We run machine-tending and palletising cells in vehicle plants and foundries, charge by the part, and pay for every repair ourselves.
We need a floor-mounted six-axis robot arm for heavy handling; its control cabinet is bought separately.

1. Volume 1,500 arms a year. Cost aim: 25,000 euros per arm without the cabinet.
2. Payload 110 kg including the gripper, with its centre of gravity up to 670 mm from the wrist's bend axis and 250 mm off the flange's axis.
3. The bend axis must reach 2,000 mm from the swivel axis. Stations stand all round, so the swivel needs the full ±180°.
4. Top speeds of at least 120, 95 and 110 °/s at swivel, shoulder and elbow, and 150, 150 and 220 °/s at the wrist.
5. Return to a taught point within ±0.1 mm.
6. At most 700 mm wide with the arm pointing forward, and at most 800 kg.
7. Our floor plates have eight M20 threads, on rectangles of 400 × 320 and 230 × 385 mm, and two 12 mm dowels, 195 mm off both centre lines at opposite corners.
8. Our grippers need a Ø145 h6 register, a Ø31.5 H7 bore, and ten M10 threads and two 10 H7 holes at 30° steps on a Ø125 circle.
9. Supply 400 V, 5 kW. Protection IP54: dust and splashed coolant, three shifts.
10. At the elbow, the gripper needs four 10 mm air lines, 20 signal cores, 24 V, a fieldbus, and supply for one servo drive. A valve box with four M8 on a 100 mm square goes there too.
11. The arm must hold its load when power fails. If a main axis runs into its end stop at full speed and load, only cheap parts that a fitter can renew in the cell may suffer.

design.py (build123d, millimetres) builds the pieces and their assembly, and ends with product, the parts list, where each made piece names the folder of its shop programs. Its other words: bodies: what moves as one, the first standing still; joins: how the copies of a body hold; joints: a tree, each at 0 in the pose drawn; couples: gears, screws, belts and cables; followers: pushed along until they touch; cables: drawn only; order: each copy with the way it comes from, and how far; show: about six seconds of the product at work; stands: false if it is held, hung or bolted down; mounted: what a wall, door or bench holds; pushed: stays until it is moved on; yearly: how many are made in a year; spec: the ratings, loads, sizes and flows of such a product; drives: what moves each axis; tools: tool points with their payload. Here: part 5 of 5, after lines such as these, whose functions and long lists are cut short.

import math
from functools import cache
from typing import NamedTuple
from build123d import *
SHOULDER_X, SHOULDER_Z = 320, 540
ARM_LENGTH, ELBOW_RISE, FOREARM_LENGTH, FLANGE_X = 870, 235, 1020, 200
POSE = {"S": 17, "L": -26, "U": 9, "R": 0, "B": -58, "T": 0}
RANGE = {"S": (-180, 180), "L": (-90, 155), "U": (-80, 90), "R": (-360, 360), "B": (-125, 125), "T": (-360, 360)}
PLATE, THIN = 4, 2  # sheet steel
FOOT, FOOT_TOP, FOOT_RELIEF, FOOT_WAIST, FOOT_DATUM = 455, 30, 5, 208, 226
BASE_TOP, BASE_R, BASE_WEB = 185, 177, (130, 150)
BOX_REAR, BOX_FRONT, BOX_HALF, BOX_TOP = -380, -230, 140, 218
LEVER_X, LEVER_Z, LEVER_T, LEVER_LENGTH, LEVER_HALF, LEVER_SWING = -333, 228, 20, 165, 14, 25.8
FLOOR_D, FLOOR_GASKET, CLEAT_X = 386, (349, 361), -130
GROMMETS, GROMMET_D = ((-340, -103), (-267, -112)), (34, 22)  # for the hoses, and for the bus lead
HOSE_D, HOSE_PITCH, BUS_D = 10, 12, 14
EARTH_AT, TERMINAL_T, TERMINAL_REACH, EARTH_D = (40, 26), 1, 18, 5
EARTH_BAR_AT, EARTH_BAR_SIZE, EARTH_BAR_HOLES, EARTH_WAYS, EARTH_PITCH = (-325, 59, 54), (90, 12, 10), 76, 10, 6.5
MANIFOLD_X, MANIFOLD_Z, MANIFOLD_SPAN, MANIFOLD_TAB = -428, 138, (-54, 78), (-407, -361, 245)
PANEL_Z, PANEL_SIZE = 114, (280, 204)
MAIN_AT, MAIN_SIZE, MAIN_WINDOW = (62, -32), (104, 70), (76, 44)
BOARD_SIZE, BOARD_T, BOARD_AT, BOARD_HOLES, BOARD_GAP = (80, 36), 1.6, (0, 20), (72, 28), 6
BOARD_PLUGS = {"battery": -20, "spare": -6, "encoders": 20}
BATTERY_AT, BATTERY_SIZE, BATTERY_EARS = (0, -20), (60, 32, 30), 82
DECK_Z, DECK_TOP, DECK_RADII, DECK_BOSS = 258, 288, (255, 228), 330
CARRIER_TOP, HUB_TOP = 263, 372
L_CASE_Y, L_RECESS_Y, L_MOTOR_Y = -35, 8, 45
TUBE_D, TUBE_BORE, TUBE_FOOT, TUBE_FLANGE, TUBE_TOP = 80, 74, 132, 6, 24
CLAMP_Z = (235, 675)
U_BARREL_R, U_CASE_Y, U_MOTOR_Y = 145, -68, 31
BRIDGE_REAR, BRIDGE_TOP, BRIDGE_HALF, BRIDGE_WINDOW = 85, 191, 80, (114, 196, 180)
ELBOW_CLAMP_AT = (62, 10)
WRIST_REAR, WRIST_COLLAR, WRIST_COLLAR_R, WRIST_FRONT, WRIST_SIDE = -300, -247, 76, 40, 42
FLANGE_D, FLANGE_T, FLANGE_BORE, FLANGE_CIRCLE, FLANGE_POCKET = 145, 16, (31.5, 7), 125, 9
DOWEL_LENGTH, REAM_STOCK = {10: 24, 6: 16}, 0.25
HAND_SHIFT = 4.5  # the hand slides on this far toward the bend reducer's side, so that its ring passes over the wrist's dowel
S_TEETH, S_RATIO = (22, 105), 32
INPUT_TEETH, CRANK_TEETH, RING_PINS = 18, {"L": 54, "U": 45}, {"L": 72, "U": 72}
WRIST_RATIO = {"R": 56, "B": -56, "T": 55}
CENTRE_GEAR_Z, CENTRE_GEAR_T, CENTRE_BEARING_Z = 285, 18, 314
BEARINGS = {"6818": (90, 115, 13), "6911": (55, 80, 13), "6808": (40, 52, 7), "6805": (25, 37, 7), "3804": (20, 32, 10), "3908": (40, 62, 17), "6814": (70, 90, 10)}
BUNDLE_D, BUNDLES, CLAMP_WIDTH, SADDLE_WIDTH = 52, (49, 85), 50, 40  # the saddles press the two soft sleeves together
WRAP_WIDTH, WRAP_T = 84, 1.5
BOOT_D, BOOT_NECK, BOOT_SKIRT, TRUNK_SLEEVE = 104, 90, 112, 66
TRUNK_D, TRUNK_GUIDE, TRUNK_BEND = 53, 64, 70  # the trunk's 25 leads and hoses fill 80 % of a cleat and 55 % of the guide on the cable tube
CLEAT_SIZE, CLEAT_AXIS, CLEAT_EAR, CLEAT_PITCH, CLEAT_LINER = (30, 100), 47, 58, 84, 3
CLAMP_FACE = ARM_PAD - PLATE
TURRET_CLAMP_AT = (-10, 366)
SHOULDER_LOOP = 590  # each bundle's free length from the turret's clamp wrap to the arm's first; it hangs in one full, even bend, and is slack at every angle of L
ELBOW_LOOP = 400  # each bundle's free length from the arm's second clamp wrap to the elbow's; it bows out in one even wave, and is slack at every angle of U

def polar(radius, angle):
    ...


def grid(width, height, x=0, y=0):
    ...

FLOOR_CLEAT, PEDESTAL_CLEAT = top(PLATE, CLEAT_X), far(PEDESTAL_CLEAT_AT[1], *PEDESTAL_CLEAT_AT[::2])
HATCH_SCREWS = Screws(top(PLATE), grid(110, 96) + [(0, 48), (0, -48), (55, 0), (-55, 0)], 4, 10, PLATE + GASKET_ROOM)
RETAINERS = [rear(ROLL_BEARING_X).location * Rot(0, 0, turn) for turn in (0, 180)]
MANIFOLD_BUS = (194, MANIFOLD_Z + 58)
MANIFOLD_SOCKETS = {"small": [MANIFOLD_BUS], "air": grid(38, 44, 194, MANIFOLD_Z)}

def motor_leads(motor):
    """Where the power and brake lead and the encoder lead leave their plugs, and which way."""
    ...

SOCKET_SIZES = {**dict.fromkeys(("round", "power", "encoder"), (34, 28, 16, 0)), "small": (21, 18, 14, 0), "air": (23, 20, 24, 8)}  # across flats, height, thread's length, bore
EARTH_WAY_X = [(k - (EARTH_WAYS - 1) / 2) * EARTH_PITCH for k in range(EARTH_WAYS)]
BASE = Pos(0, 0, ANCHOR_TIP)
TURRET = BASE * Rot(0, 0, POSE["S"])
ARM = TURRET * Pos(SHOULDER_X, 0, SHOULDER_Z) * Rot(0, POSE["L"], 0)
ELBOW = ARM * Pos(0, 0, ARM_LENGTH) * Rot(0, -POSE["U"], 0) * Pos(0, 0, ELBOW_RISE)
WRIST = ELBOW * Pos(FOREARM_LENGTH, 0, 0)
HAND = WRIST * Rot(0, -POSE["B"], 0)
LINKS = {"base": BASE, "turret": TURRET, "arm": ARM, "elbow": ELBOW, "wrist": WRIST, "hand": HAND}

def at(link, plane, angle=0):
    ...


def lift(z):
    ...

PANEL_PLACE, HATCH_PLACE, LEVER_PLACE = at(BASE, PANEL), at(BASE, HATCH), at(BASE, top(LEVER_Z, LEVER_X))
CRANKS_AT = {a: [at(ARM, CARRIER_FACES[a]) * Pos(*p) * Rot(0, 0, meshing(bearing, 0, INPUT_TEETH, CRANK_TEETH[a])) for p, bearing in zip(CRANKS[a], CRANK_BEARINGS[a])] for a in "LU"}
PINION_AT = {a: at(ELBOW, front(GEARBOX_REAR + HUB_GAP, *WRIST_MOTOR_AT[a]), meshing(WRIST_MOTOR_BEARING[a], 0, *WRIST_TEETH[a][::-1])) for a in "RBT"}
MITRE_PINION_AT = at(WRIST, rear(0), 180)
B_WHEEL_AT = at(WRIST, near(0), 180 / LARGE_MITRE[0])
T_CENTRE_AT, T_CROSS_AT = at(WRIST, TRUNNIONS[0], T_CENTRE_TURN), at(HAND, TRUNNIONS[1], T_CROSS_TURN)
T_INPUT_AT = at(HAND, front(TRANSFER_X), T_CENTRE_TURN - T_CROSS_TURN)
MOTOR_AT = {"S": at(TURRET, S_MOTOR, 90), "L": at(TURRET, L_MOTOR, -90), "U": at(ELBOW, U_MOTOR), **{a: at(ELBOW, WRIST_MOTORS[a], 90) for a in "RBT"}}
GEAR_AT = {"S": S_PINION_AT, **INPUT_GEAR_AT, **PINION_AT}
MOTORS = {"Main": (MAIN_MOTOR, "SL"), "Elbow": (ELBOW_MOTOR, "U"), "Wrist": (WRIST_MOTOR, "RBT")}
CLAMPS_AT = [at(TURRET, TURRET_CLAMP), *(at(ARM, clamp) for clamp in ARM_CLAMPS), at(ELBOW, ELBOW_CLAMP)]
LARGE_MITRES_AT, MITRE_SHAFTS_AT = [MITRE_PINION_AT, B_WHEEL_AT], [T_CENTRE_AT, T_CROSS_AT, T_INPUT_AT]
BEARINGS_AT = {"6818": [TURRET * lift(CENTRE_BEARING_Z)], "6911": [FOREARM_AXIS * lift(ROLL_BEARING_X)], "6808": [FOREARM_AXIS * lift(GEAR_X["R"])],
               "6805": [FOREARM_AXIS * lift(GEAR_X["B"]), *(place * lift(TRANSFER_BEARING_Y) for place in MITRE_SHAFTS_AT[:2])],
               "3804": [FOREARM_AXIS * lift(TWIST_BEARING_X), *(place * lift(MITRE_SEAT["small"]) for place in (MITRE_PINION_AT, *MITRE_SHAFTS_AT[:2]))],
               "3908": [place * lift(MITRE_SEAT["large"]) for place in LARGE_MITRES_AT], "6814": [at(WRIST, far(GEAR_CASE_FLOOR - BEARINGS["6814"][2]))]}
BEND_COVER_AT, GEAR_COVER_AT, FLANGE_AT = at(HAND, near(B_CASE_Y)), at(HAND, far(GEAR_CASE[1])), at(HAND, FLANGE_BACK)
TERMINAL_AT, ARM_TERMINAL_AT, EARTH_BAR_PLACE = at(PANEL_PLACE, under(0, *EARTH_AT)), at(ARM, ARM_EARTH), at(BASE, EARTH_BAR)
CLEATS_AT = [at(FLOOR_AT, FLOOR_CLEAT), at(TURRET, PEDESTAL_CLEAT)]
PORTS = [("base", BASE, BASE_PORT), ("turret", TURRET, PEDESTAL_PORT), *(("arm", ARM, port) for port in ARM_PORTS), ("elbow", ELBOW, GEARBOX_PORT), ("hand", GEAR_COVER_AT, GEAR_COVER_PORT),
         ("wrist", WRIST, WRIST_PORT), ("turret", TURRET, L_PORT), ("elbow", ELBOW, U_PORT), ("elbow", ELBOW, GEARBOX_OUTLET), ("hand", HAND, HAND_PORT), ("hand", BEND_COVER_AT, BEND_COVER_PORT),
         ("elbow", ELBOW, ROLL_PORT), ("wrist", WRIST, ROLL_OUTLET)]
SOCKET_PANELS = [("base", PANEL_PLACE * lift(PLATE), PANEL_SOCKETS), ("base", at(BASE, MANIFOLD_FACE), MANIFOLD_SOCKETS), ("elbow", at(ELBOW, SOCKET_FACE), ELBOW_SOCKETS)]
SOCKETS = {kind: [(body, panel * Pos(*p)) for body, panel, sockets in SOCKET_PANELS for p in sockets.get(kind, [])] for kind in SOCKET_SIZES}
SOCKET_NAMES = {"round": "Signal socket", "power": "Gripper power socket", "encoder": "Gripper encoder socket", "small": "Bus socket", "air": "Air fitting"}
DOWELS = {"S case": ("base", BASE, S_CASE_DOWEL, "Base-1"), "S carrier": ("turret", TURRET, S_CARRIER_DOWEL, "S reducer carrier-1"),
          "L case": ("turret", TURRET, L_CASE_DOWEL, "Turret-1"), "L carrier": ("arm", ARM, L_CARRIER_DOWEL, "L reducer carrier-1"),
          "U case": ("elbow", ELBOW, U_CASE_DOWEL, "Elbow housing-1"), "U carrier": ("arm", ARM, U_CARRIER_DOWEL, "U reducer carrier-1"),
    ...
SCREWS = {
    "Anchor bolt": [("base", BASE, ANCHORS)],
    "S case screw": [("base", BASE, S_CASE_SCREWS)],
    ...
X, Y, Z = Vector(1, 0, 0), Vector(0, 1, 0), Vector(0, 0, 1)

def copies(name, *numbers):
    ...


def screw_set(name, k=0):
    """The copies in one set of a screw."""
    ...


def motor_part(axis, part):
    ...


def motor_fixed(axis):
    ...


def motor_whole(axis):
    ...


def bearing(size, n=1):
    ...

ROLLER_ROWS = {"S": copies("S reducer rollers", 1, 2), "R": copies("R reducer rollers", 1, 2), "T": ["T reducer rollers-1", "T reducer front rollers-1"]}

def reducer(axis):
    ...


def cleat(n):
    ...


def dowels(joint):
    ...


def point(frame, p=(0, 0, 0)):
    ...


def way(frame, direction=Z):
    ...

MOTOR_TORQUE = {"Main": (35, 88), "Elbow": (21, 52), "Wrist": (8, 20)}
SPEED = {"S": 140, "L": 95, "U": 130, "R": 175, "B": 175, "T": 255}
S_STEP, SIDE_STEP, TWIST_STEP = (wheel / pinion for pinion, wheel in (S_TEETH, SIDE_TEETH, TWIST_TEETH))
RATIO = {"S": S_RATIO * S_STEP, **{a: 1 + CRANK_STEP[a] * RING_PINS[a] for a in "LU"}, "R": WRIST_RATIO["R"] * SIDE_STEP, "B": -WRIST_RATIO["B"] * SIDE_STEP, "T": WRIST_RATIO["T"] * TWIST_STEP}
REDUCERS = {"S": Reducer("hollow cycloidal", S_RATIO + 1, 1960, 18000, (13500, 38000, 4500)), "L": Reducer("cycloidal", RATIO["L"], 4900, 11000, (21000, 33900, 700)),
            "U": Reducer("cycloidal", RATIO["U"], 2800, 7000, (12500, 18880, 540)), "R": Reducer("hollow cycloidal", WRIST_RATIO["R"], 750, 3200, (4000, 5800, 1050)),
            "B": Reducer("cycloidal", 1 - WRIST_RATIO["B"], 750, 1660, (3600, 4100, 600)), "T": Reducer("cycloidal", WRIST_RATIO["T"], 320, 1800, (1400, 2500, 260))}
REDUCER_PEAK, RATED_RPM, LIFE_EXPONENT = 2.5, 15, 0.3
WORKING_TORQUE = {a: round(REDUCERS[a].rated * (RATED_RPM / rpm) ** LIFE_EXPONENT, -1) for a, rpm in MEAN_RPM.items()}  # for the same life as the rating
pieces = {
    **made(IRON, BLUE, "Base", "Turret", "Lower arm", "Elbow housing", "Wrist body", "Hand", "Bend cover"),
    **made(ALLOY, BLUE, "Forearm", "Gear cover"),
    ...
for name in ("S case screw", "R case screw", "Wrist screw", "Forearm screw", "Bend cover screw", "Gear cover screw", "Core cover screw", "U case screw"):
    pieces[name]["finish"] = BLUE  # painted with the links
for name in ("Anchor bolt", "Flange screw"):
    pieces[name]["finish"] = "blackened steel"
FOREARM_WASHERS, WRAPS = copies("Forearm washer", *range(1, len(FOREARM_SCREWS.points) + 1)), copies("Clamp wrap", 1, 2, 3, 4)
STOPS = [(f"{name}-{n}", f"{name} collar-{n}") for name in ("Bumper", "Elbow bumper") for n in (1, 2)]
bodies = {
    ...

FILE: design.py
    "turret": ["Turret-1", "S reducer carrier-1", *ROLLER_ROWS["S"], "O ring 233-1", "Bearing 6818 outer-1", "Needle bearing-1", "Cable tube-1", "Tube bush-1", "Trunk grommet-1", *motor_fixed("S"), *motor_fixed("L"),
               *copies("Input seal", 1, 2), "L reducer case-1", "O ring 270-1", "Clamp post-1", "Saddle-1", WRAPS[0], *cleat(2), *copies("Cleat washer", 3, 4)],
    "arm": ["Lower arm-1", "L reducer carrier-1", "U reducer carrier-1", "O ring 182-1", "O ring 158-1", "Shoulder cover-1", "Elbow cover-1", "Core cover-1", "Cable guide-1",
            *copies("Guide post", 1, 2, 3), *copies("Clamp plate", 1, 2), *copies("Clamp post", 2, 3), *copies("Saddle", 2, 3), *WRAPS[1:3], "Arm earth terminal-1",
            *(copy for pair in STOPS for copy in pair), *copies("Cover washer", *range(1, 6))],
    "elbow": ["Elbow housing-1", "Forearm-1", *FOREARM_WASHERS, "U reducer case-1", "R reducer case-1", "O ring 233-2", "O ring 154-1", "Input seal-3", "Roll seal-1", "Stub seal-1",
              *(part for a in "URBT" for part in motor_fixed(a)), "Bearing 3804 outer-1", "Bearing 6911 outer-1", *copies("Bearing retainer", 1, 2), *copies("Pinion bearing", 1, 2),
              "Elbow bracket-1", "Saddle-4", WRAPS[3], "Socket plate-1"],
    "wrist": ["Wrist body-1", "R reducer carrier-1", *ROLLER_ROWS["R"], "B reducer carrier-1", "Trunnion-1", "End cap-1", "Wrist seal-1", *copies("Bearing 3908 outer", 1, 2), "Bearing 3804 outer-3",
              "Bearing 6805 outer-2", "Bearing 6814 inner-1", "O ring 105-1", "O ring 113-2", "Blanking plate-1"],
    "hand": ["Hand-1", "Bend cover-1", "Gear cover-1", "B reducer case-1", "T reducer case-1", "O ring 154-2", "O ring 113-1", "Cross sleeve-1", "Bearing 3804 outer-4", "Bearing 6805 outer-3",
             "Bearing 6814 outer-1", "Hand seal-1", "Blanking plate-2"],
    "flange": ["Tool flange-1", "T reducer carrier-1", *ROLLER_ROWS["T"]],
    "S input": ["S reducer input-1", "Centre gear-1", "Bearing 6818 inner-1"],
    "S rotor": [motor_part("S", "rotor"), "Swivel pinion-1"],
    "L rotor": [motor_part("L", "rotor"), "Input gear-1"],
    "U rotor": [motor_part("U", "rotor"), "Elbow input gear-1"],
    **{f"{a} crank {n}": copies(f"{a} reducer crank", n) for a in "LU" for n in (1, 2, 3)},
    "R shaft": ["Roll shaft-1", "Roll wheel-1", "Roll stub-1", "R reducer input-1", "Bearing 6911 inner-1", "Circlip 55-1", "Bearing 6808 outer-1", "Bend seal-1"],
    "R rotor": [motor_part("R", "rotor"), "Roll pinion-1", *copies("Wrist motor ball cage", 1, 2)],
    "B input": ["B reducer input-1", "Large mitre gear-2", "Bearing 3908 inner-2", "Circlip 40-2", *copies("Shim 40", 3, 4)],
    "B shaft": ["Bend shaft-1", "Wear sleeve-1", "Bend wheel-1", "Bend stub-1", "Large mitre gear-1", "Bearing 3908 inner-1", "Circlip 40-1", *copies("Shim 40", 1, 2), "Bearing 6808 inner-1",
                "Bearing 6805 outer-1", "Twist seal-1", "Bearing 3804 outer-2"],
    "B rotor by R": ["Wrist motor ball cage-3"],
    "B rotor": [motor_part("B", "rotor"), "Bend pinion-1", "Wrist motor ball cage-4"],
    "T input": ["T reducer input-1", "Mitre shaft-3", "Shim 20-5", "End washer-3"],
    "T cross": ["Mitre shaft-2", "Transfer gear-2", "Shim 20-4", "End washer-2", "Bearing 3804 inner-4", "Bearing 3804 cage-4", "Bearing 6805 inner-3"],
    "T centre by B": ["Bearing 3804 cage-3"],
    "T centre": ["Mitre shaft-1", "Transfer gear-1", "Shim 20-3", "End washer-1", "Bearing 3804 inner-3", "Bearing 6805 inner-2"],
    "T shaft by B": ["Bearing 3804 cage-2"],
    "T shaft": ["Twist shaft-1", "Twist wheel-1", "Twist stub-1", "Small mitre gear-1", *copies("Bearing 3804 inner", 1, 2), "Bearing 3804 cage-1", "Bearing 6805 inner-1", "Circlip 20-1",
                *copies("Shim 20", 1, 2)],
    "T rotor by R": ["Wrist motor ball cage-5"],
    "T rotor by B": ["Wrist motor ball cage-6"],
    "T rotor": [motor_part("T", "rotor"), "Twist pinion-1"],
}
for joint, (body, *_) in DOWELS.items():
    bodies[body] += dowels(joint)
for name, sets in SCREWS.items():
    for k, (body, _, _) in enumerate(sets):
        bodies[body] += screw_set(name, k)
for name, owners in [("Grease plug", PORTS), *((SOCKET_NAMES[kind], SOCKETS[kind]) for kind in SOCKETS)]:
    for n, (body, *_) in enumerate(owners, 1):
        bodies[body] += copies(name, n)

# bearing: for each copy, the piece in its inner ring and the one round its outer ring
BEARING_SEATS = {"6818": [("Centre gear-1", "Turret-1")], "6911": [("Roll wheel-1", "Forearm-1")], "6808": [("Bend wheel-1", "Roll wheel-1")],
                 "6805": [("Twist wheel-1", "Bend wheel-1"), ("Transfer gear-1", "Trunnion-1"), ("Transfer gear-2", "Cross sleeve-1")],
                 "3804": [("Twist wheel-1", "Elbow housing-1"), ("Small mitre gear-1", "Large mitre gear-1"), ("Mitre shaft-1", "Trunnion-1"), ("Mitre shaft-2", "Cross sleeve-1")],
                 "3908": [("Large mitre gear-1", "Wrist body-1"), ("Large mitre gear-2", "Wrist body-1")]}
INNER_RINGS, OUTER_RINGS = ([(bearing(size, n)[k], pair[k]) for size, seats in BEARING_SEATS.items() for n, pair in enumerate(seats, 1)] for k in (0, 1))
PRESSED = [
    *INNER_RINGS, ("Bearing 6814 outer-1", "Hand-1"), ("Needle bearing-1", "Turret-1"), ("Pinion bearing-1", "Forearm-1"), ("Pinion bearing-2", "Forearm-1"),
    ("Tube seal-1", "Base-1"), ("Input seal-1", "Turret-1"), ("Input seal-2", "Turret-1"), ("Input seal-3", "Elbow housing-1"), ("Twist seal-1", "Bend wheel-1"), ("Bend seal-1", "Roll wheel-1"),
    ("Roll seal-1", "Forearm-1"), ("Stub seal-1", "Forearm-1"), ("Wrist seal-1", "Wrist body-1"), ("Hand seal-1", "Hand-1"), ("End cap-1", "Wrist body-1"),
    ("Hose grommet-1", "Base-1"), ("Cable grommet-1", "Base-1"), ("Trunk grommet-1", "Cable tube-1"),
    *((pin, holder) for joint, (*_, holder) in DOWELS.items() for pin in dowels(joint)),
    *((standoff, "Battery hatch-1") for standoff in copies("Standoff", 1, 2, 3, 4))]
JOINS = {"press": PRESSED, "glue": [*OUTER_RINGS, ("Bearing 6814 inner-1", "Trunnion-1"), ("Wear sleeve-1", "Bend shaft-1")],
         "weld": [(f"{name} shaft-1", f"{name} {end}-1") for name in ("Roll", "Bend", "Twist") for end in ("wheel", "stub")],
         "snap": [("Tube bush-1", "Cable tube-1"), ("Circlip 55-1", "Roll wheel-1"), ("Circlip 20-1", "Small mitre gear-1"), *((f"Circlip 40-{n}", f"Large mitre gear-{n}") for n in (1, 2))]}


def hinge(name, on, frame, direction=Z, moves=None, **more):
    return {"name": name, "type": "hinge", "on": on, "moves": moves or name, "at": point(frame), "axis": way(frame, direction), **more}


def axis_joint(name, on, moves, frame, direction):
    return hinge(name, on, frame, direction, moves, range=[end - POSE[name] for end in RANGE[name]])


joints = [
    axis_joint("S", "base", "turret", BASE * lift(DECK_Z), Z),
    axis_joint("L", "turret", "arm", ARM * Pos(0, L_CASE_Y), Y),
    axis_joint("U", "arm", "elbow", ARM * Pos(0, U_CASE_Y, ARM_LENGTH), -Y),
    axis_joint("R", "elbow", "wrist", WRIST * Pos(WRIST_REAR, 0), X),
    axis_joint("B", "wrist", "hand", WRIST, -Y),
    axis_joint("T", "hand", "flange", FLANGE_AT, Z),
    hinge("stop lever", "base", LEVER_PLACE, range=[-LEVER_SWING, LEVER_SWING]),
    hinge("S input", "turret", BASE * lift(CENTRE_GEAR_Z)),
    hinge("S rotor", "turret", MOTOR_AT["S"]),
    hinge("L rotor", "turret", MOTOR_AT["L"]),
    hinge("U rotor", "elbow", MOTOR_AT["U"]),
    *(hinge(f"{a} crank {n}", "arm", place, -Z) for a in "LU" for n, place in enumerate(CRANKS_AT[a], 1)),
    hinge("R shaft", "elbow", BEARINGS_AT["6911"][0]),
    hinge("R rotor", "elbow", PINION_AT["R"]),
    hinge("B input", "wrist", B_WHEEL_AT),
    hinge("B shaft", "wrist", MITRE_PINION_AT, -Z),
    hinge("B rotor by R", "elbow", PINION_AT["B"]),
    hinge("B rotor", "B rotor by R", PINION_AT["B"]),
    hinge("T input", "hand", T_INPUT_AT),
    hinge("T cross", "hand", T_CROSS_AT),
    hinge("T centre by B", "wrist", T_CENTRE_AT),
    hinge("T centre", "T centre by B", T_CENTRE_AT),
    hinge("T shaft by B", "wrist", MITRE_PINION_AT, -Z),
    hinge("T shaft", "T shaft by B", MITRE_PINION_AT, -Z),
    hinge("T rotor by R", "elbow", PINION_AT["T"]),
    hinge("T rotor by B", "T rotor by R", PINION_AT["T"]),
    hinge("T rotor", "T rotor by B", PINION_AT["T"]),
]


def couple(follows, drive, ratio, follower, driver, **more):
    return {"follows": follows, "drive": drive, "ratio": ratio, "between": [follower, driver], **more}


EFFICIENCY = 0.8
LOAD_REACH = 670  # from the wrist centre to the payload's centre of gravity, at most
couples = [
    couple("S input", "S", S_RATIO, "S reducer input-1", "S reducer carrier-1", unit=True),
    couple("S rotor", "S input", -S_STEP, "Swivel pinion-1", "Centre gear-1"),
    *(couple(f"{a} crank {n}", a, -RING_PINS[a], f"{a} reducer crank-{n}", f"{a} reducer {output}-1", unit=True) for a, output in (("L", "carrier"), ("U", "case")) for n in (1, 2, 3)),
    # the input gear is the sun of three crank gears that ride on the arm; it is coupled to the first, with the arm's own turn in the ratio
    *(couple(f"{a} rotor", f"{a} crank 1", -RATIO[a] / RING_PINS[a], gear, f"{a} reducer crank-1") for a, gear in (("L", "Input gear-1"), ("U", "Elbow input gear-1"))),
    couple("R shaft", "R", WRIST_RATIO["R"], "R reducer input-1", "R reducer carrier-1", unit=True),
    couple("R rotor", "R shaft", -SIDE_STEP, "Roll pinion-1", "Roll wheel-1"),
    couple("B input", "B", WRIST_RATIO["B"], "B reducer input-1", "B reducer case-1", unit=True),
    couple("B shaft", "B input", 1, "Large mitre gear-1", "Large mitre gear-2"),
    couple("B rotor by R", "R", -SIDE_STEP, "Bend pinion-1", "Bend wheel-1"),
    couple("B rotor", "B shaft", -SIDE_STEP, "Bend pinion-1", "Bend wheel-1"),
    couple("T input", "T", WRIST_RATIO["T"], "T reducer input-1", "T reducer carrier-1", unit=True),
    couple("T cross", "T input", -1, "Mitre shaft-2", "Mitre shaft-3"),
    couple("T centre by B", "B", -1, "Transfer gear-1", "Transfer gear-2"),
    couple("T centre", "T cross", -1, "Transfer gear-1", "Transfer gear-2"),
    couple("T shaft by B", "T centre by B", 1, "Small mitre gear-1", "Mitre shaft-1"),
    couple("T shaft", "T centre", 1, "Small mitre gear-1", "Mitre shaft-1"),
    couple("T rotor by R", "R", -TWIST_STEP, "Twist pinion-1", "Twist wheel-1"),
    couple("T rotor by B", "T shaft by B", -TWIST_STEP, "Twist pinion-1", "Twist wheel-1"),
    couple("T rotor", "T shaft", -TWIST_STEP, "Twist pinion-1", "Twist wheel-1"),
]
# Each drive is rated by its motor or its reducer, whichever gives less. The T motor turns with both B and R; only B is named
drives = [{"joint": a, "by": [motor_part(a, "stator"), motor_part(a, "rotor")], "speed": SPEED[a], "brake": True,
           **{word: round(min(torque * RATIO[a] * EFFICIENCY, limit)) for word, torque, limit in zip(("rated", "peak"), MOTOR_TORQUE[size], (WORKING_TORQUE[a], REDUCER_PEAK * REDUCERS[a].rated))},
           **{"B": {"with": "R"}, "T": {"with": "B"}}.get(a, {})}
          for size, (_, axes) in MOTORS.items() for a in axes]


def put(names, frame=None, direction=Z, travel=60):
    names = [names] if isinstance(names, str) else names
    return {"put": names, **({"from": way(frame, direction), "travel": travel} if frame is not None else {})}


def screw_in(name, k=0):
    _, frame, group = SCREWS[name][k]
    return put(screw_set(name, k), frame * group.plane.location, Z, group.length + 10)


def plug_in(n):
    _, frame, port = PORTS[n - 1]
    return put(copies("Grease plug", n), frame * port.plane.location, Z, 15)


def dowel_in(joint):
    _, frame, pins, _ = DOWELS[joint]
    return put(dowels(joint), frame * pins.plane.location, Z, DOWEL_LENGTH[pins.d])


def group(name, steps, frame, direction, travel):
    return [{"group": name, "steps": steps}, put(f"@{name}", frame, direction, travel)]


def sockets_in(k):
    _, panel, sockets = SOCKET_PANELS[k]
    before = {kind: sum(len(earlier.get(kind, [])) for *_, earlier in SOCKET_PANELS[:k]) for kind in sockets}
    return put([name for kind, points in sockets.items() for name in copies(SOCKET_NAMES[kind], *range(before[kind] + 1, before[kind] + len(points) + 1))], panel, Z, 30)


def main_drive(axis, gear):
    n = "SLU".index(axis)
    steps = [put(motor_whole(axis)), put(gear, GEAR_AT[axis]), screw_in("Input gear screw", n)]
    return [put(f"Input seal-{n + 1}", MOTOR_AT[axis]), *group(f"{axis} drive", steps, MOTOR_AT[axis], Z, 190), screw_in("Main motor screw", n)]


def mitre_set(gear, size, n, clip, frame):
    """A mitre gear with its bearing between two shims, and its circlip."""
    d = BEARINGS[size][0]
    return [put(gear), put(f"Shim {d}-{2 * clip - 1}", frame, Z, 45), put(bearing(size, n), frame, Z, 45), put(f"Shim {d}-{2 * clip}", frame, Z, 30), put(f"Circlip {d}-{clip}", frame, Z, 30)]


def mitre_shaft(n, *more):
    """A mitre shaft with its shim, and what more is pressed on it."""
    return [put(f"Mitre shaft-{n}"), *(put(names, MITRE_SHAFTS_AT[n - 1], Z, 65) for names in (f"Shim 20-{n + 2}", *more))]


def end_screw(n):
    return [put(f"End washer-{n}", MITRE_SHAFTS_AT[n - 1], Z, 25), screw_in("Mitre screw", n - 1)]


def sleeve_in(n, sleeve):
    """The sleeve goes in with its mitre shaft; the transfer gear then slides on, and the end screw draws the two together."""
    frame = MITRE_SHAFTS_AT[n - 1]
    return [*group(f"sleeve {n}", [put(sleeve), *group(f"mitre shaft {n}", mitre_shaft(n, bearing("3804", n + 2)), frame, -Z, 65)], frame, Z, 90), screw_in(f"{sleeve[:-2]} screw"),
            *group(f"transfer {n}", [put(f"Transfer gear-{n}"), put(bearing("6805", n + 1), frame, -Z, 40)], frame, Z, 70), *end_screw(n)]


def shaft_in(name, travel, rings, *more):
    """A drive shaft is welded up, gets its bearing, and goes into the forearm from the rear."""
    steps = [put(f"{name} wheel-1"), put(f"{name} shaft-1", ELBOW, X, 20), put(f"{name} stub-1", ELBOW, X, 20), put(rings, ELBOW, X, travel), *more]
    return group(f"{name.lower()} shaft", steps, ELBOW, -X, travel)


def wrist_drive(axis, pinion, screw, k):
    steps = [put(motor_whole(axis)), put(pinion, ELBOW, X), screw_in(screw, k)]
    return [*group(f"{axis} drive", steps, ELBOW, -X, 130), screw_in("Wrist motor screw", "RBT".index(axis))]


def cleat_on(n, screw):
    return [put(cleat(n), CLEATS_AT[n - 1], Z, 10), put(copies("Cleat washer", 2 * n - 1, 2 * n), CLEATS_AT[n - 1], Z, 10), screw_in(screw)]


def saddle_on(n):
    return [{"put": [WRAPS[n - 1]], "in_place": "wound"}, put(f"Saddle-{n}", CLAMPS_AT[n - 1], -X, 60), screw_in("Saddle screw", n - 1)]


arm_steps = [
    put("Lower arm-1"), *(step for k, (bumper, collar) in enumerate(STOPS) for step in (put(bumper, ARM, Y, 30), put(collar, ARM, Y, 80), screw_in("Bumper screw", k))),
    put("Arm earth terminal-1", ARM, -Y, 10), screw_in("Arm earth screw")]
elbow_steps = [
    put("Elbow housing-1"), dowel_in("U case"), dowel_in("forearm"),
    *group("U reducer", [put(reducer("U")), put("O ring 233-2", ELBOW, Y, 70), put("O ring 158-1", ELBOW, -Y, 10), dowel_in("U carrier")], ELBOW, -Y, 80), screw_in("U case screw"),
    *main_drive("U", "Elbow input gear-1"), plug_in(5), plug_in(9), plug_in(10)]
forearm_steps = [
    put("Forearm-1"), put(copies("Pinion bearing", 1, 2), ELBOW, -X, 20), put("Roll seal-1", ELBOW, -X, 35), put("Stub seal-1", ELBOW, X, 60), dowel_in("R case"), plug_in(13),
    *shaft_in("Roll", 470, bearing("6911"), put("Circlip 55-1", ELBOW, X, 460), put("Bend seal-1", ELBOW, -X, 20)),
    *(step for n, place in enumerate(RETAINERS) for step in (put(f"Bearing retainer-{n + 1}", ELBOW * place, Y, 90), screw_in("Plate screw", n + 5))),
    *shaft_in("Bend", 820, bearing("6808"), put("Twist seal-1", ELBOW, -X, 20)), *shaft_in("Twist", 870, bearing("6805"), put(bearing("3804"), ELBOW, -X, 20))]
wrist_steps = [
    put("Wrist body-1"), dowel_in("B carrier"), put("Wrist seal-1", WRIST, -X, 35),
    *group("pinions", [*mitre_set("Large mitre gear-1", "3908", 1, 1, MITRE_PINION_AT),
                       *group("twist mitre", mitre_set("Small mitre gear-1", "3804", 2, 1, MITRE_PINION_AT), WRIST, X, 30)], WRIST, X, 140),
    plug_in(7), plug_in(14), put("Blanking plate-1", WRIST, Z, 10), screw_in("Small screw", 1)]
hand_steps = [
    {"group": "hand", "steps": [put("Hand-1"), put("Hand seal-1", HAND, Y), put(bearing("6814"), HAND, Y), dowel_in("B case"), dowel_in("T case")]},
    {"put": ["@hand"], "path": [way(HAND, -HAND_SHIFT * Y), way(HAND, 220 * X)]},
    *sleeve_in(1, "Trunnion-1"), *group("bend mitre", mitre_set("Large mitre gear-2", "3908", 2, 2, B_WHEEL_AT), WRIST, -Y, 80),
    *group("B reducer", [put(reducer("B")), put("O ring 113-2", HAND, Y, 40)], HAND, -Y, 80), screw_in("B carrier screw"), put("O ring 154-2", HAND, -Y, 15),
    put("Bend cover-1", HAND, -Y, 30), screw_in("Bend cover screw"), plug_in(11), plug_in(12),
    *sleeve_in(2, "Cross sleeve-1"), put("Gear cover-1", HAND, Y, 20), screw_in("Gear cover screw"), plug_in(6),
    *group("T reducer", [put(reducer("T")), put("O ring 113-1", HAND, -X, 80), dowel_in("flange"), *group("mitre shaft 3", mitre_shaft(3), HAND, -X, 65), *end_screw(3)], HAND, X, 80),
    screw_in("T case screw"), put("Tool flange-1", HAND, X, 20), screw_in("Flange screw"), put("Blanking plate-2", HAND, Z, 10), screw_in("Small screw", 2)]
hatch_steps = [
    put("Battery hatch-1"), put(copies("Standoff", 1, 2, 3, 4), BASE, -X, 15), put("Battery board-1", BASE, X, 15), screw_in("Board screw"),
    put("Battery-1", BASE, X, 15), screw_in("Small screw", 0)]
order = [
    put("Base-1"), put("Drain plug-1", BASE, -Z, 15), put("Earth bar-1", BASE, -X, 80), screw_in("Earth bar screw"), put("Floor gasket-1", BASE, -Z, 20),
    *group("floor", [put("Floor cover-1"), put("Drain plug-2", BASE, -Z, 15), *cleat_on(1, "Floor cleat screw")], BASE, -Z, 110), screw_in("Floor screw"),
    plug_in(1), put(copies("Anchor washer", *range(1, 9)), BASE, Z, 10), screw_in("Anchor bolt"), put("Tube seal-1", BASE), dowel_in("S case"),
    put("O ring 302-1", BASE, Z, 40), *group("S reducer", [put(reducer("S")), dowel_in("S carrier")], BASE, Z, 60), screw_in("S case screw"), put("O ring 233-1", BASE),
    put("Centre gear-1", BASE), screw_in("Centre gear screw"), put(bearing("6818"), BASE),
    put("Turret-1", BASE, Z, 110), screw_in("S carrier screw"), *group("cable tube", [put("Cable tube-1"), put("Tube bush-1", BASE, -Z, 25)], BASE, Z, 330), screw_in("Tube screw"),
    put("Trunk grommet-1", BASE, Z, 20), *cleat_on(2, "Turret cleat screw"), put("Needle bearing-1", BASE, Z, 130), *main_drive("S", "Swivel pinion-1"), plug_in(2), plug_in(8), dowel_in("L case"),
    *group("L reducer", [put(reducer("L")), put("O ring 270-1", TURRET, Y, 40), put("O ring 182-1", TURRET, -Y, 10), dowel_in("L carrier")], TURRET, -Y, 90), screw_in("L case screw"),
    *main_drive("L", "Input gear-1"),
    *group("lower arm", arm_steps, TURRET, -Y, 80), screw_in("L carrier screw"), plug_in(3),
    *group("elbow", elbow_steps, ELBOW, Y, 60), screw_in("U carrier screw"), plug_in(4),
    *group("forearm", forearm_steps, ELBOW, X, 110), put(FOREARM_WASHERS, ELBOW, X, 10), screw_in("Forearm screw"),
    *wrist_drive("R", "Roll pinion-1", "Side pinion screw", 0), *wrist_drive("B", "Bend pinion-1", "Side pinion screw", 1), *wrist_drive("T", "Twist pinion-1", "Twist pinion screw", 0),
    *group("R reducer", [put(reducer("R")), put("O ring 154-1", ELBOW, -X, 50), put("O ring 105-1", ELBOW, X, 20), dowel_in("R carrier")], ELBOW, X, 380), screw_in("R case screw"),
    put("Wear sleeve-1", ELBOW, X, 280),
    # the stubs stand out of the roll reducer and enter their splines one after the other; the mitre gears are turned by a finger through the wrist's open end
    *group("wrist", wrist_steps, ELBOW, X, 290), put("End cap-1", WRIST, X, 40),
    *({"put": screw_set("Wrist screw")[k:k + 6], "path": [way(WRIST, 70 * X), way(WRIST, side * 200 * Z)]} for k, side in ((0, 1), (6, -1))), *hand_steps,
    put("Core cover-1", ARM, Y, 20), screw_in("Core cover screw"),
    put(["Shoulder cover-1", "Elbow cover-1"], ARM, -Y, 20), put(copies("Cover washer", *range(1, 6)), ARM, -Y, 10), screw_in("Cover screw", 0), screw_in("Cover screw", 1),
    put(copies("Clamp plate", 1, 2), ARM, -Y, 20), screw_in("Plate screw", 3), screw_in("Plate screw", 4),
    put(copies("Clamp post", 1, 2, 3), ARM, -Y, 20), screw_in("Plate screw", 2), screw_in("Post screw", 0), screw_in("Post screw", 1),
    put("Elbow bracket-1", ELBOW, -Y, 20), screw_in("Bracket screw", 0), *(step for n in (1, 2, 3, 4) for step in saddle_on(n)),
    put(copies("Guide post", 1, 2, 3), ARM, -Y, 20), put("Cable guide-1", ARM, -Y, 20), screw_in("Guide screw"),
    put("Socket plate-1", ELBOW, Y, 20), screw_in("Bracket screw", 1), sockets_in(2),
    put("Stop lever-1", BASE, -X, 220), put("Lever collar-1", BASE, Z, 40), screw_in("Lever screw"), put(["Hose grommet-1", "Cable grommet-1"], BASE, Z, 20),
    put("Panel gasket-1", BASE, -X, 10), *group("panel", [put("Rear panel-1"), put("Earth terminal-1", BASE, X, 10), screw_in("Earth screw")], BASE, -X, 20),
    screw_in("Plate screw", 0), sockets_in(0), put(["Main connector-1", "Main connector gasket-1"], BASE, -X, 30), screw_in("Connector screw"),
    put("Hatch gasket-1", BASE, -X, 10), put(copies("Hatch spacer", *range(1, len(HATCH_SCREWS.points) + 1)), BASE, -X, 10),
    *group("hatch", hatch_steps, BASE, -X, 50), screw_in("Hatch screw"),
    put("Manifold bracket-1", BASE, -Y, 20), screw_in("Plate screw", 1), sockets_in(1),
]


def cable(d, finish, *runs):
    """A cable through runs (body, frame, points); a point may end in its direction, else that follows from its neighbours."""
    stops = [(body, Vector(point(frame, p[:3])), way(frame, p[3]) if len(p) > 3 else None) for body, frame, points in runs for p in points]
    return {"d": d, "finish": finish, "through": [
        [body, [round(v, 2) for v in spot], given or [round(v, 4) for v in (stops[min(k + 1, len(stops) - 1)][1] - stops[max(k - 1, 0)][1]).normalized()]]
        for k, (body, spot, given) in enumerate(stops)]}


def tie(sleeve, k):
    """A black tie round a sleeve, at one of its points."""
    body, spot, heading = sleeve["through"][k]
    return cable(4, "black plastic", (body, Plane(spot, z_dir=heading).location, [(*polar(sleeve["d"] / 2 + 1, a), 0, Vector(polar(1, a + 90))) for a in range(0, 361, 45)]))


def end_tape(sleeve):
    """Black tape closes a sleeve's end."""
    body, spot, heading = sleeve["through"][-1]
    return cable(sleeve["d"] + 2 * WRAP_T, "black rubber", (body, Plane(spot, z_dir=heading).location, [(0, 0, z, Z) for z in (-30, 2)]))


SLEEVE, EARTH, HOSES = "#a9a7a8 fabric", "#9bbf30 plastic", ("white plastic", "#9db8e8 plastic")
LEAD_D = {"S": 14, "L": 14, "U": 12, "R": 10, "B": 10, "T": 10, "power": 10, "encoder": 6, "round": 12, "small": 7, "air": HOSE_D, "manifold": BUS_D, "earth": EARTH_D}

# Where each lead lies across the trunk: the power leads of the six motors and the gripper, their encoder leads, the user lines, the hoses, the manifold's bus and the arm's earth
TRUNK_LAY = {"S": [(19.4, 2)], "L": [(-10.1, -16.7)], "U": [(7.1, 19.2)], "R": [(16.6, 13.7)], "B": [(-21.2, 3.4)], "T": [(-3.7, 21.2)], "power": [(-3.8, 2.1)],
             "encoder": [(-14.7, 15.7), (21.8, -8.7), (15.9, -7.4), (-20.3, 11.5), (9.5, -0.1), (-8.7, 14.9), (3.5, -1.2)], "round": [(-13, -4)], "small": [(-22.4, -5.1), (-19.6, -11.9)],
             "air": [(7.9, -7.9), (-0.8, 11.6), (-2.1, -7.8), (-12.2, 7.7), (8.5, 7.9), (15.1, -15.3)], "manifold": [(3.7, -19.1)], "earth": [(-11.3, 21)]}
FLOOR_RUN_Z, (CLEAT_REAR, DECK_RUN_Y, DECK_RUN_Z) = FOOT_RELIEF + PLATE + CLEAT_AXIS, PEDESTAL_CLEAT.offset(CLEAT_AXIS).origin - X * (CLEAT_SIZE[0] / 2 + 4)
ARCH = [(20, 0, 525, Z), (26, DECK_RUN_Y / 2, 605, Y), (32, DECK_RUN_Y, 525, -Z), (32, DECK_RUN_Y, DECK_RUN_Z + TRUNK_BEND, -Z)]
DECK_RUN = [(x, DECK_RUN_Y, DECK_RUN_Z, -X) for x in (ARCH[-1][0] - TRUNK_BEND, CLEAT_REAR + CLEAT_SIZE[0] + 6)]
# The trunk's middle line, each point with the way across it; it does not turn about itself when S is at zero
TRUNK_WAY = [*(("base", (x, 0, FLOOR_RUN_Z, X), Y) for x in (CLEAT_X - 50, -TRUNK_BEND)), *(("base", (0, 0, z, Z), Y) for z in (FLOOR_RUN_Z + TRUNK_BEND, BASE_TOP)),
             *(("turret", stop, across) for stop, across in zip([(0, 0, HUB_TOP + TUBE_TOP + 5, Z), *ARCH, *DECK_RUN], (Y, Y, -Z, -Y, -Y, -Y, -Y))),
             ("turret", (CLEAT_REAR, DECK_RUN_Y, DECK_RUN_Z, -X), -Y)]


def trunk_lead(kind, n, finish, *start):
    """A lead from its start in the base, through both cleats."""
    return cable(LEAD_D[kind], finish, *start, *((body, at(LINKS[body], Plane(stop[:3], across, stop[3])), [(*TRUNK_LAY[kind][n], 0, Z)]) for body, stop, across in TRUNK_WAY))


def behind_cleat(kind, n):
    u, v = TRUNK_LAY[kind][n]
    return CLEAT_REAR, DECK_RUN_Y - u, DECK_RUN_Z + v, X


def behind_connector(kind, n, depth=16):
    u, v = TRUNK_LAY[kind][n]
    return BOX_REAR + depth, u - MAIN_AT[0], PANEL_Z + MAIN_AT[1] + v, X


def from_earth_bar(k):
    """The run out of one way of the earth bar."""
    return "base", EARTH_BAR_PLACE, [(EARTH_WAY_X[k], y, EARTH_BAR_SIZE[2] / 2, Y) for y in (0, 24)]


def shoulder_bend(y, straight):
    """The shoulder loop, which only its two saddles hold. It leaves both straight, and the bend in the corner between them takes up its free length."""
    (clamp_x, clamp_z), turn = TURRET_CLAMP_AT, math.radians(90 - POSE["L"])
    below_axis = (SHOULDER_Z - clamp_z) / math.sin(turn)
    corner_x = SHOULDER_X - below_axis * math.cos(turn)
    legs = corner_x - clamp_x + below_axis + CLAMP_Z[0] - 2 * straight
    radius = (legs - SHOULDER_LOOP) / (2 * math.tan(turn / 2) - turn)
    setback = radius * math.tan(turn / 2)
    return [("turret", TURRET, [(corner_x - setback + radius * math.sin(a), y, clamp_z + radius * (1 - math.cos(a)), Vector(math.cos(a), 0, math.sin(a))) for a in (0, turn / 2)]),
            ("arm", ARM, [(0, y, setback - below_axis, Z)])]


def elbow_belly(y, straight):
    """The middle of the elbow loop, which only its two saddles hold. Its slack bows out to the rear in one wave."""
    start = Vector(0, y, CLAMP_Z[1] + straight)
    chord = Vector(point(ARM.inverse() * ELBOW, (ELBOW_CLAMP_AT[0], y, ELBOW_CLAMP_AT[1] - straight))) - start
    bow = 2 / math.pi * math.sqrt(chord.length * (ELBOW_LOOP - chord.length))
    return start + chord / 2 - X * bow


def bundle(k):
    """One of the two sleeved bundles, from the cleat on the turret to the back of the elbow."""
    y, out, window_x, straight = CLAMP_FACE - BUNDLES[k], k * 42, BRIDGE_WINDOW[0] + 26 + 30 * k, WRAP_WIDTH / 2 + 2
    return cable(BUNDLE_D - 2 * WRAP_T, SLEEVE,
                 ("turret", TURRET, [(CLEAT_REAR, DECK_RUN_Y, DECK_RUN_Z + 8 - 16 * k, -X), (-278, 70, 396 - out), (-268, -80 - 10 * k, 372 - 30 * k),
                                     (-178, y + 30, 362), (TURRET_CLAMP_AT[0] - straight, y, TURRET_CLAMP_AT[1], X), (TURRET_CLAMP_AT[0] + straight, y, TURRET_CLAMP_AT[1], X)]),
                 *shoulder_bend(y, straight),
                 ("arm", ARM, [(0, y, CLAMP_Z[0] - straight, Z), (0, y, CLAMP_Z[0] + straight, Z), (4, y + 12, sum(CLAMP_Z) / 2, Z), (0, y, CLAMP_Z[1] - straight, Z),
                               (0, y, CLAMP_Z[1] + straight, Z), (*elbow_belly(y, straight), Z)]),
                 ("elbow", ELBOW, [(ELBOW_CLAMP_AT[0], y, ELBOW_CLAMP_AT[1] - straight, Z), (ELBOW_CLAMP_AT[0], y, ELBOW_CLAMP_AT[1] + straight, Z), (88 + 8 * k, y + 28, 106 + 14 * k),
                                   (window_x, -BRIDGE_HALF - 10, 154.5, Y), (window_x, BRIDGE_HALF + 10, 154.5, Y), (70 + 10 * k, 185 + out, 172), (-40, 196 + out, 140), (-100, 190 + out, 70)]))


def supply(power, n):
    """A power and brake lead and the n-th encoder lead, from the main connector through the trunk. The power lead's earth core goes to the earth bar."""
    x, y, z, _ = behind_connector(power, 0, 19)
    return [*(trunk_lead(*kind, "black rubber", ("base", BASE, [behind_connector(*kind, depth) for depth in (16, 40)])) for kind in ((power, 0), ("encoder", n))),
            cable(EARTH_D - 1, EARTH, from_earth_bar(EARTH_WAYS - 2 - n), ("base", BASE, [(x + 25, 4 * n, 104 + 4 * n), (x, y, z, -Y)]))]


def leads(axis, body, power, encoder):
    """A motor's two leads: through the trunk, and from their plugs to the harness."""
    motor, n = next(motor for motor, axes in MOTORS.values() if axis in axes), "SLURBT".index(axis)
    return [*supply(axis, n),
            *(cable(LEAD_D[kind[0]], "black rubber", (body, MOTOR_AT[axis], [(*start, heading)]), (body, LINKS[body], route + [behind_cleat(*kind)] * (body == "turret")))
              for kind, (start, heading), route in zip(((axis, 0), ("encoder", n)), motor_leads(motor), (power, encoder)))]


def socket_runs(k):
    """The user lines and air hoses at the backs of a panel's sockets: kind, number, finish and first run."""
    body, panel, sockets = SOCKET_PANELS[k]
    return [(kind, n, HOSES[1] if kind == "air" else "black rubber", (body, panel, [(*p, -SOCKET_SIZES[kind][2], -Z), (*p, -60, -Z)]))
            for kind, points in sockets.items() for n, p in enumerate(points)]


BUNDLE_RUNS = [bundle(0), bundle(1)]
BOOT_FOOT = cable(BOOT_NECK, SLEEVE, ("turret", TURRET, [(10, 0, 420, Z), (12, 0, 446, Z), (14, 0, 470, Z)]))
# Supply, all from the cabinet through the main connector; the cabinet holds the amplifiers, the brake relays and the two-channel stop circuit.
#   Motor power, 3 x 400 V from one amplifier an axis: S and L 60 A peak on 6 mm2 and the six 70 A contacts, U 35 A on 4 mm2 and the three 40 A contacts,
#     R, B and T 15 A on 1.5 mm2 and nine 16 A contacts; each lead has an earth core.
#   Brakes, 24 V, 1.2 A for S, L and U and 0.6 A for R, B and T: two cores in each motor's power lead, 12 signal contacts; they close when the stop circuit opens.
#   Encoders, 5 V, 0.3 A each, with a serial pair, 24 signal contacts; the 3.6 V battery keeps their count through the board's diodes and fuse while the cabinet is off.
#   A servo gripper, at the elbow's power and encoder sockets: leads as for a wrist motor, on three 16 A contacts and six signal contacts.
#   Earth, 6 mm2: from the main connector's earth pin to the earth bar, which is screwed on bare iron in the base. From the bar go a lead to the rear panel's own screw, one to
#     the lower arm's own screw, the gripper's core, and the six cores that earth the motors, and through them the turret and the elbow.
#   User lines, from the rear panel and the manifold to the elbow's socket plate: 24 signal cores and earth, 24 V at 4 A, a fieldbus, and five air hoses. A sixth hose and the manifold's bus lead are spares, capped there.
# The trunk is held only by the cleat on the floor cover and the cleat on the S motor's pedestal. Between them 1.13 m lie loose, in the cable tube and in the boot's arch,
# so the 180 degrees of S twist it by 160 degrees a metre. Behind the second cleat the S and L leads leave it, and two bundles go on to the elbow.
cables = [
    cable(BOOT_SKIRT, SLEEVE, ("turret", TURRET, [(6, 0, 404, Z), (8, 0, 424, Z)])), BOOT_FOOT, tie(BOOT_FOOT, 1),
    cable(BOOT_D, SLEEVE, ("turret", TURRET, [(14, 0, 464, Z), *ARCH])), cable(TRUNK_SLEEVE, SLEEVE, ("turret", TURRET, [*ARCH[2:], *DECK_RUN])),
    *BUNDLE_RUNS, *(tie(run, k) for run in BUNDLE_RUNS for k in (1, 17, 20)), *map(end_tape, BUNDLE_RUNS),
    *leads("S", "turret", [(-180, 226, 540), (-268, 200, 450)], [(-170, 160, 620), (-262, 200, 480)]),
    *leads("L", "turret", [(290, 180, 335), (170, 225, 350), (-130, 262, 360), (-262, 236, 366)], [(310, 240, 400), (220, 250, 365), (-130, 274, 372), (-256, 222, 396)]),
    *leads("U", "elbow", [(-150, 140, -80), (-140, 180, -10), (-108, 190, 50)], [(-100, 184, -135), (-124, 205, -50), (-104, 200, 50)]),
    *leads("R", "elbow", [(-135, 95, 30), (-140, 160, 20), (-106, 184, 56)], [(-165, 95, -26), (-160, 165, 0), (-108, 196, 56)]),
    *leads("B", "elbow", [(-150, -50, 44), (-172, 60, 40), (-150, 190, 24), (-104, 226, 56)], [(-172, -58, -8), (-205, 30, 40), (-170, 200, 14), (-108, 238, 56)]),
    *leads("T", "elbow", [(-135, 25, 135), (-160, 110, 70), (-110, 178, 60)], [(-165, 25, 80), (-178, 130, 50), (-112, 222, 60)]),
    *(trunk_lead("air", n + 2, HOSES[n % 2], ("base", BASE, [
        (MANIFOLD_X + 22, -y, z, X), (-352 + 22 * (z < MANIFOLD_Z), -y, z + 14), (-318 + 22 * (z < MANIFOLD_Z), 10 - y, 215), (-335 + dx, -150, 272 + dy * 2),
        (GROMMETS[0][0] + dx, GROMMETS[0][1] + dy, BOX_TOP + 6, -Z), (GROMMETS[0][0] + dx, GROMMETS[0][1] + dy, 180, -Z), (-280 + dx, -60 + dy, 100)]))
      for n, ((y, z), (dx, dy)) in enumerate(zip(MANIFOLD_SOCKETS["air"], grid(HOSE_PITCH, HOSE_PITCH)))),
    trunk_lead("manifold", 0, "black rubber", ("base", BASE, [(MANIFOLD_X + 12, -MANIFOLD_BUS[0], MANIFOLD_BUS[1], X), (-378, -190, 236), (-330, -150, 296),
                                                              (*GROMMETS[1], BOX_TOP + 10, -Z), (*GROMMETS[1], 180, -Z), (-250, -50, 92)])),
    *supply("power", len(RANGE)), *(trunk_lead(*run) for run in socket_runs(0)),
    *(cable(LEAD_D[kind], finish, run, ("elbow", ELBOW, [(-104, 206, 62)])) for kind, _, finish, run in socket_runs(2)),
    # from the earth bar to the connector's earth pin, to the panel, and through the trunk and the first bundle to the lower arm
    cable(EARTH_D, EARTH, from_earth_bar(EARTH_WAYS - 1), ("base", PANEL_PLACE, [(MAIN_AT[0] - 40, MAIN_AT[1] + 10, -60), (MAIN_AT[0] + 34, MAIN_AT[1] - 13, -16, Z)])),
    cable(EARTH_D, EARTH, from_earth_bar(1), ("base", BASE, [(-315, 40, 140), (-325, -70, 150)]), ("base", TERMINAL_AT, [(TERMINAL_REACH + 24, 0, 22), (TERMINAL_REACH, 0, 3, -X)])),
    trunk_lead("earth", 0, EARTH, from_earth_bar(0), ("base", BASE, [(-280, 60, 100)])),
    cable(EARTH_D, EARTH, ("arm", ARM_TERMINAL_AT, [(TERMINAL_REACH, 0, 3, X), (TERMINAL_REACH + 70, 0, BUNDLES[0] - 16, X)])),
    # the battery's two leads to the board's plug, and the board's pair to the encoder cores of the trunk
    *(cable(1.6, colour, ("base", HATCH_PLACE, [(side, BATTERY_AT[1] + BATTERY_SIZE[1] / 2, -22, Y), (BOARD_PLUGS["battery"] + side, BOARD_AT[1] - 12, -26),
                                                   (BOARD_PLUGS["battery"] + side, BOARD_AT[1], -BOARD_GAP - BOARD_T, Z)]))
      for side, colour in ((-1.25, "red plastic"), (1.25, "black plastic"))),
    cable(4, "black rubber", ("base", HATCH_PLACE, [(BOARD_PLUGS["encoders"], BOARD_AT[1], -BOARD_GAP - BOARD_T, -Z)]),
          ("base", BASE, [(-310, 20, 112), (-320, -MAIN_AT[0] + 40, PANEL_Z + MAIN_AT[1] + 14), (BOX_REAR + 16, -MAIN_AT[0] + 30, PANEL_Z + MAIN_AT[1] + 12, -X)])),
]

product = {
    "name": "Six-axis handling robot, 110 kg payload",
    "yearly": 1500,
    "pieces": pieces,
    "bodies": bodies,
    "joins": [[*pair, kind] for kind, pairs in JOINS.items() for pair in pairs],
    "joints": joints,
    "couples": couples,
    "followers": [{"joint": "stop lever", "between": ["Stop lever-1", "Turret-1"], "pushed": True}],
    "drives": drives,
    "tools": [{"on": "Tool flange-1", "at": point(FLANGE_AT, (0, 0, FLANGE_T)), "payload_kg": 110}],
    "cables": cables,
    "order": order,
    "stands": False,
    "mounted": ["Base-1", *screw_set("Anchor bolt")],
    "show": [
        {"move": {"S": -65, "L": 66, "U": -19, "B": 18}, "seconds": 1.5},
        {"move": {"S": -40, "L": 30, "U": -9, "R": 90, "B": 100, "T": 90}, "seconds": 1.2},
        {"move": {"S": 120, "L": 62, "U": -24, "R": 0, "B": 19, "T": 180}, "seconds": 2},
        {"move": {"S": 0, "L": 0, "U": 0, "R": 0, "B": 0, "T": 0}, "seconds": 1.5}],
    "spec": {"grams": 708000, "volts": 400, "watts": 5000, "mates": [["Tool flange-1", f"PCD {FLANGE_CIRCLE}"]],
             "ip": 54,  # the body's rating; every moving joint of the wrist has a lip seal
             "loads": [{"on": "Tool flange-1", "newtons": 1080, "way": [0, 0, -1], "at": point(HAND, (LOAD_REACH, 0, 0))}]},
}
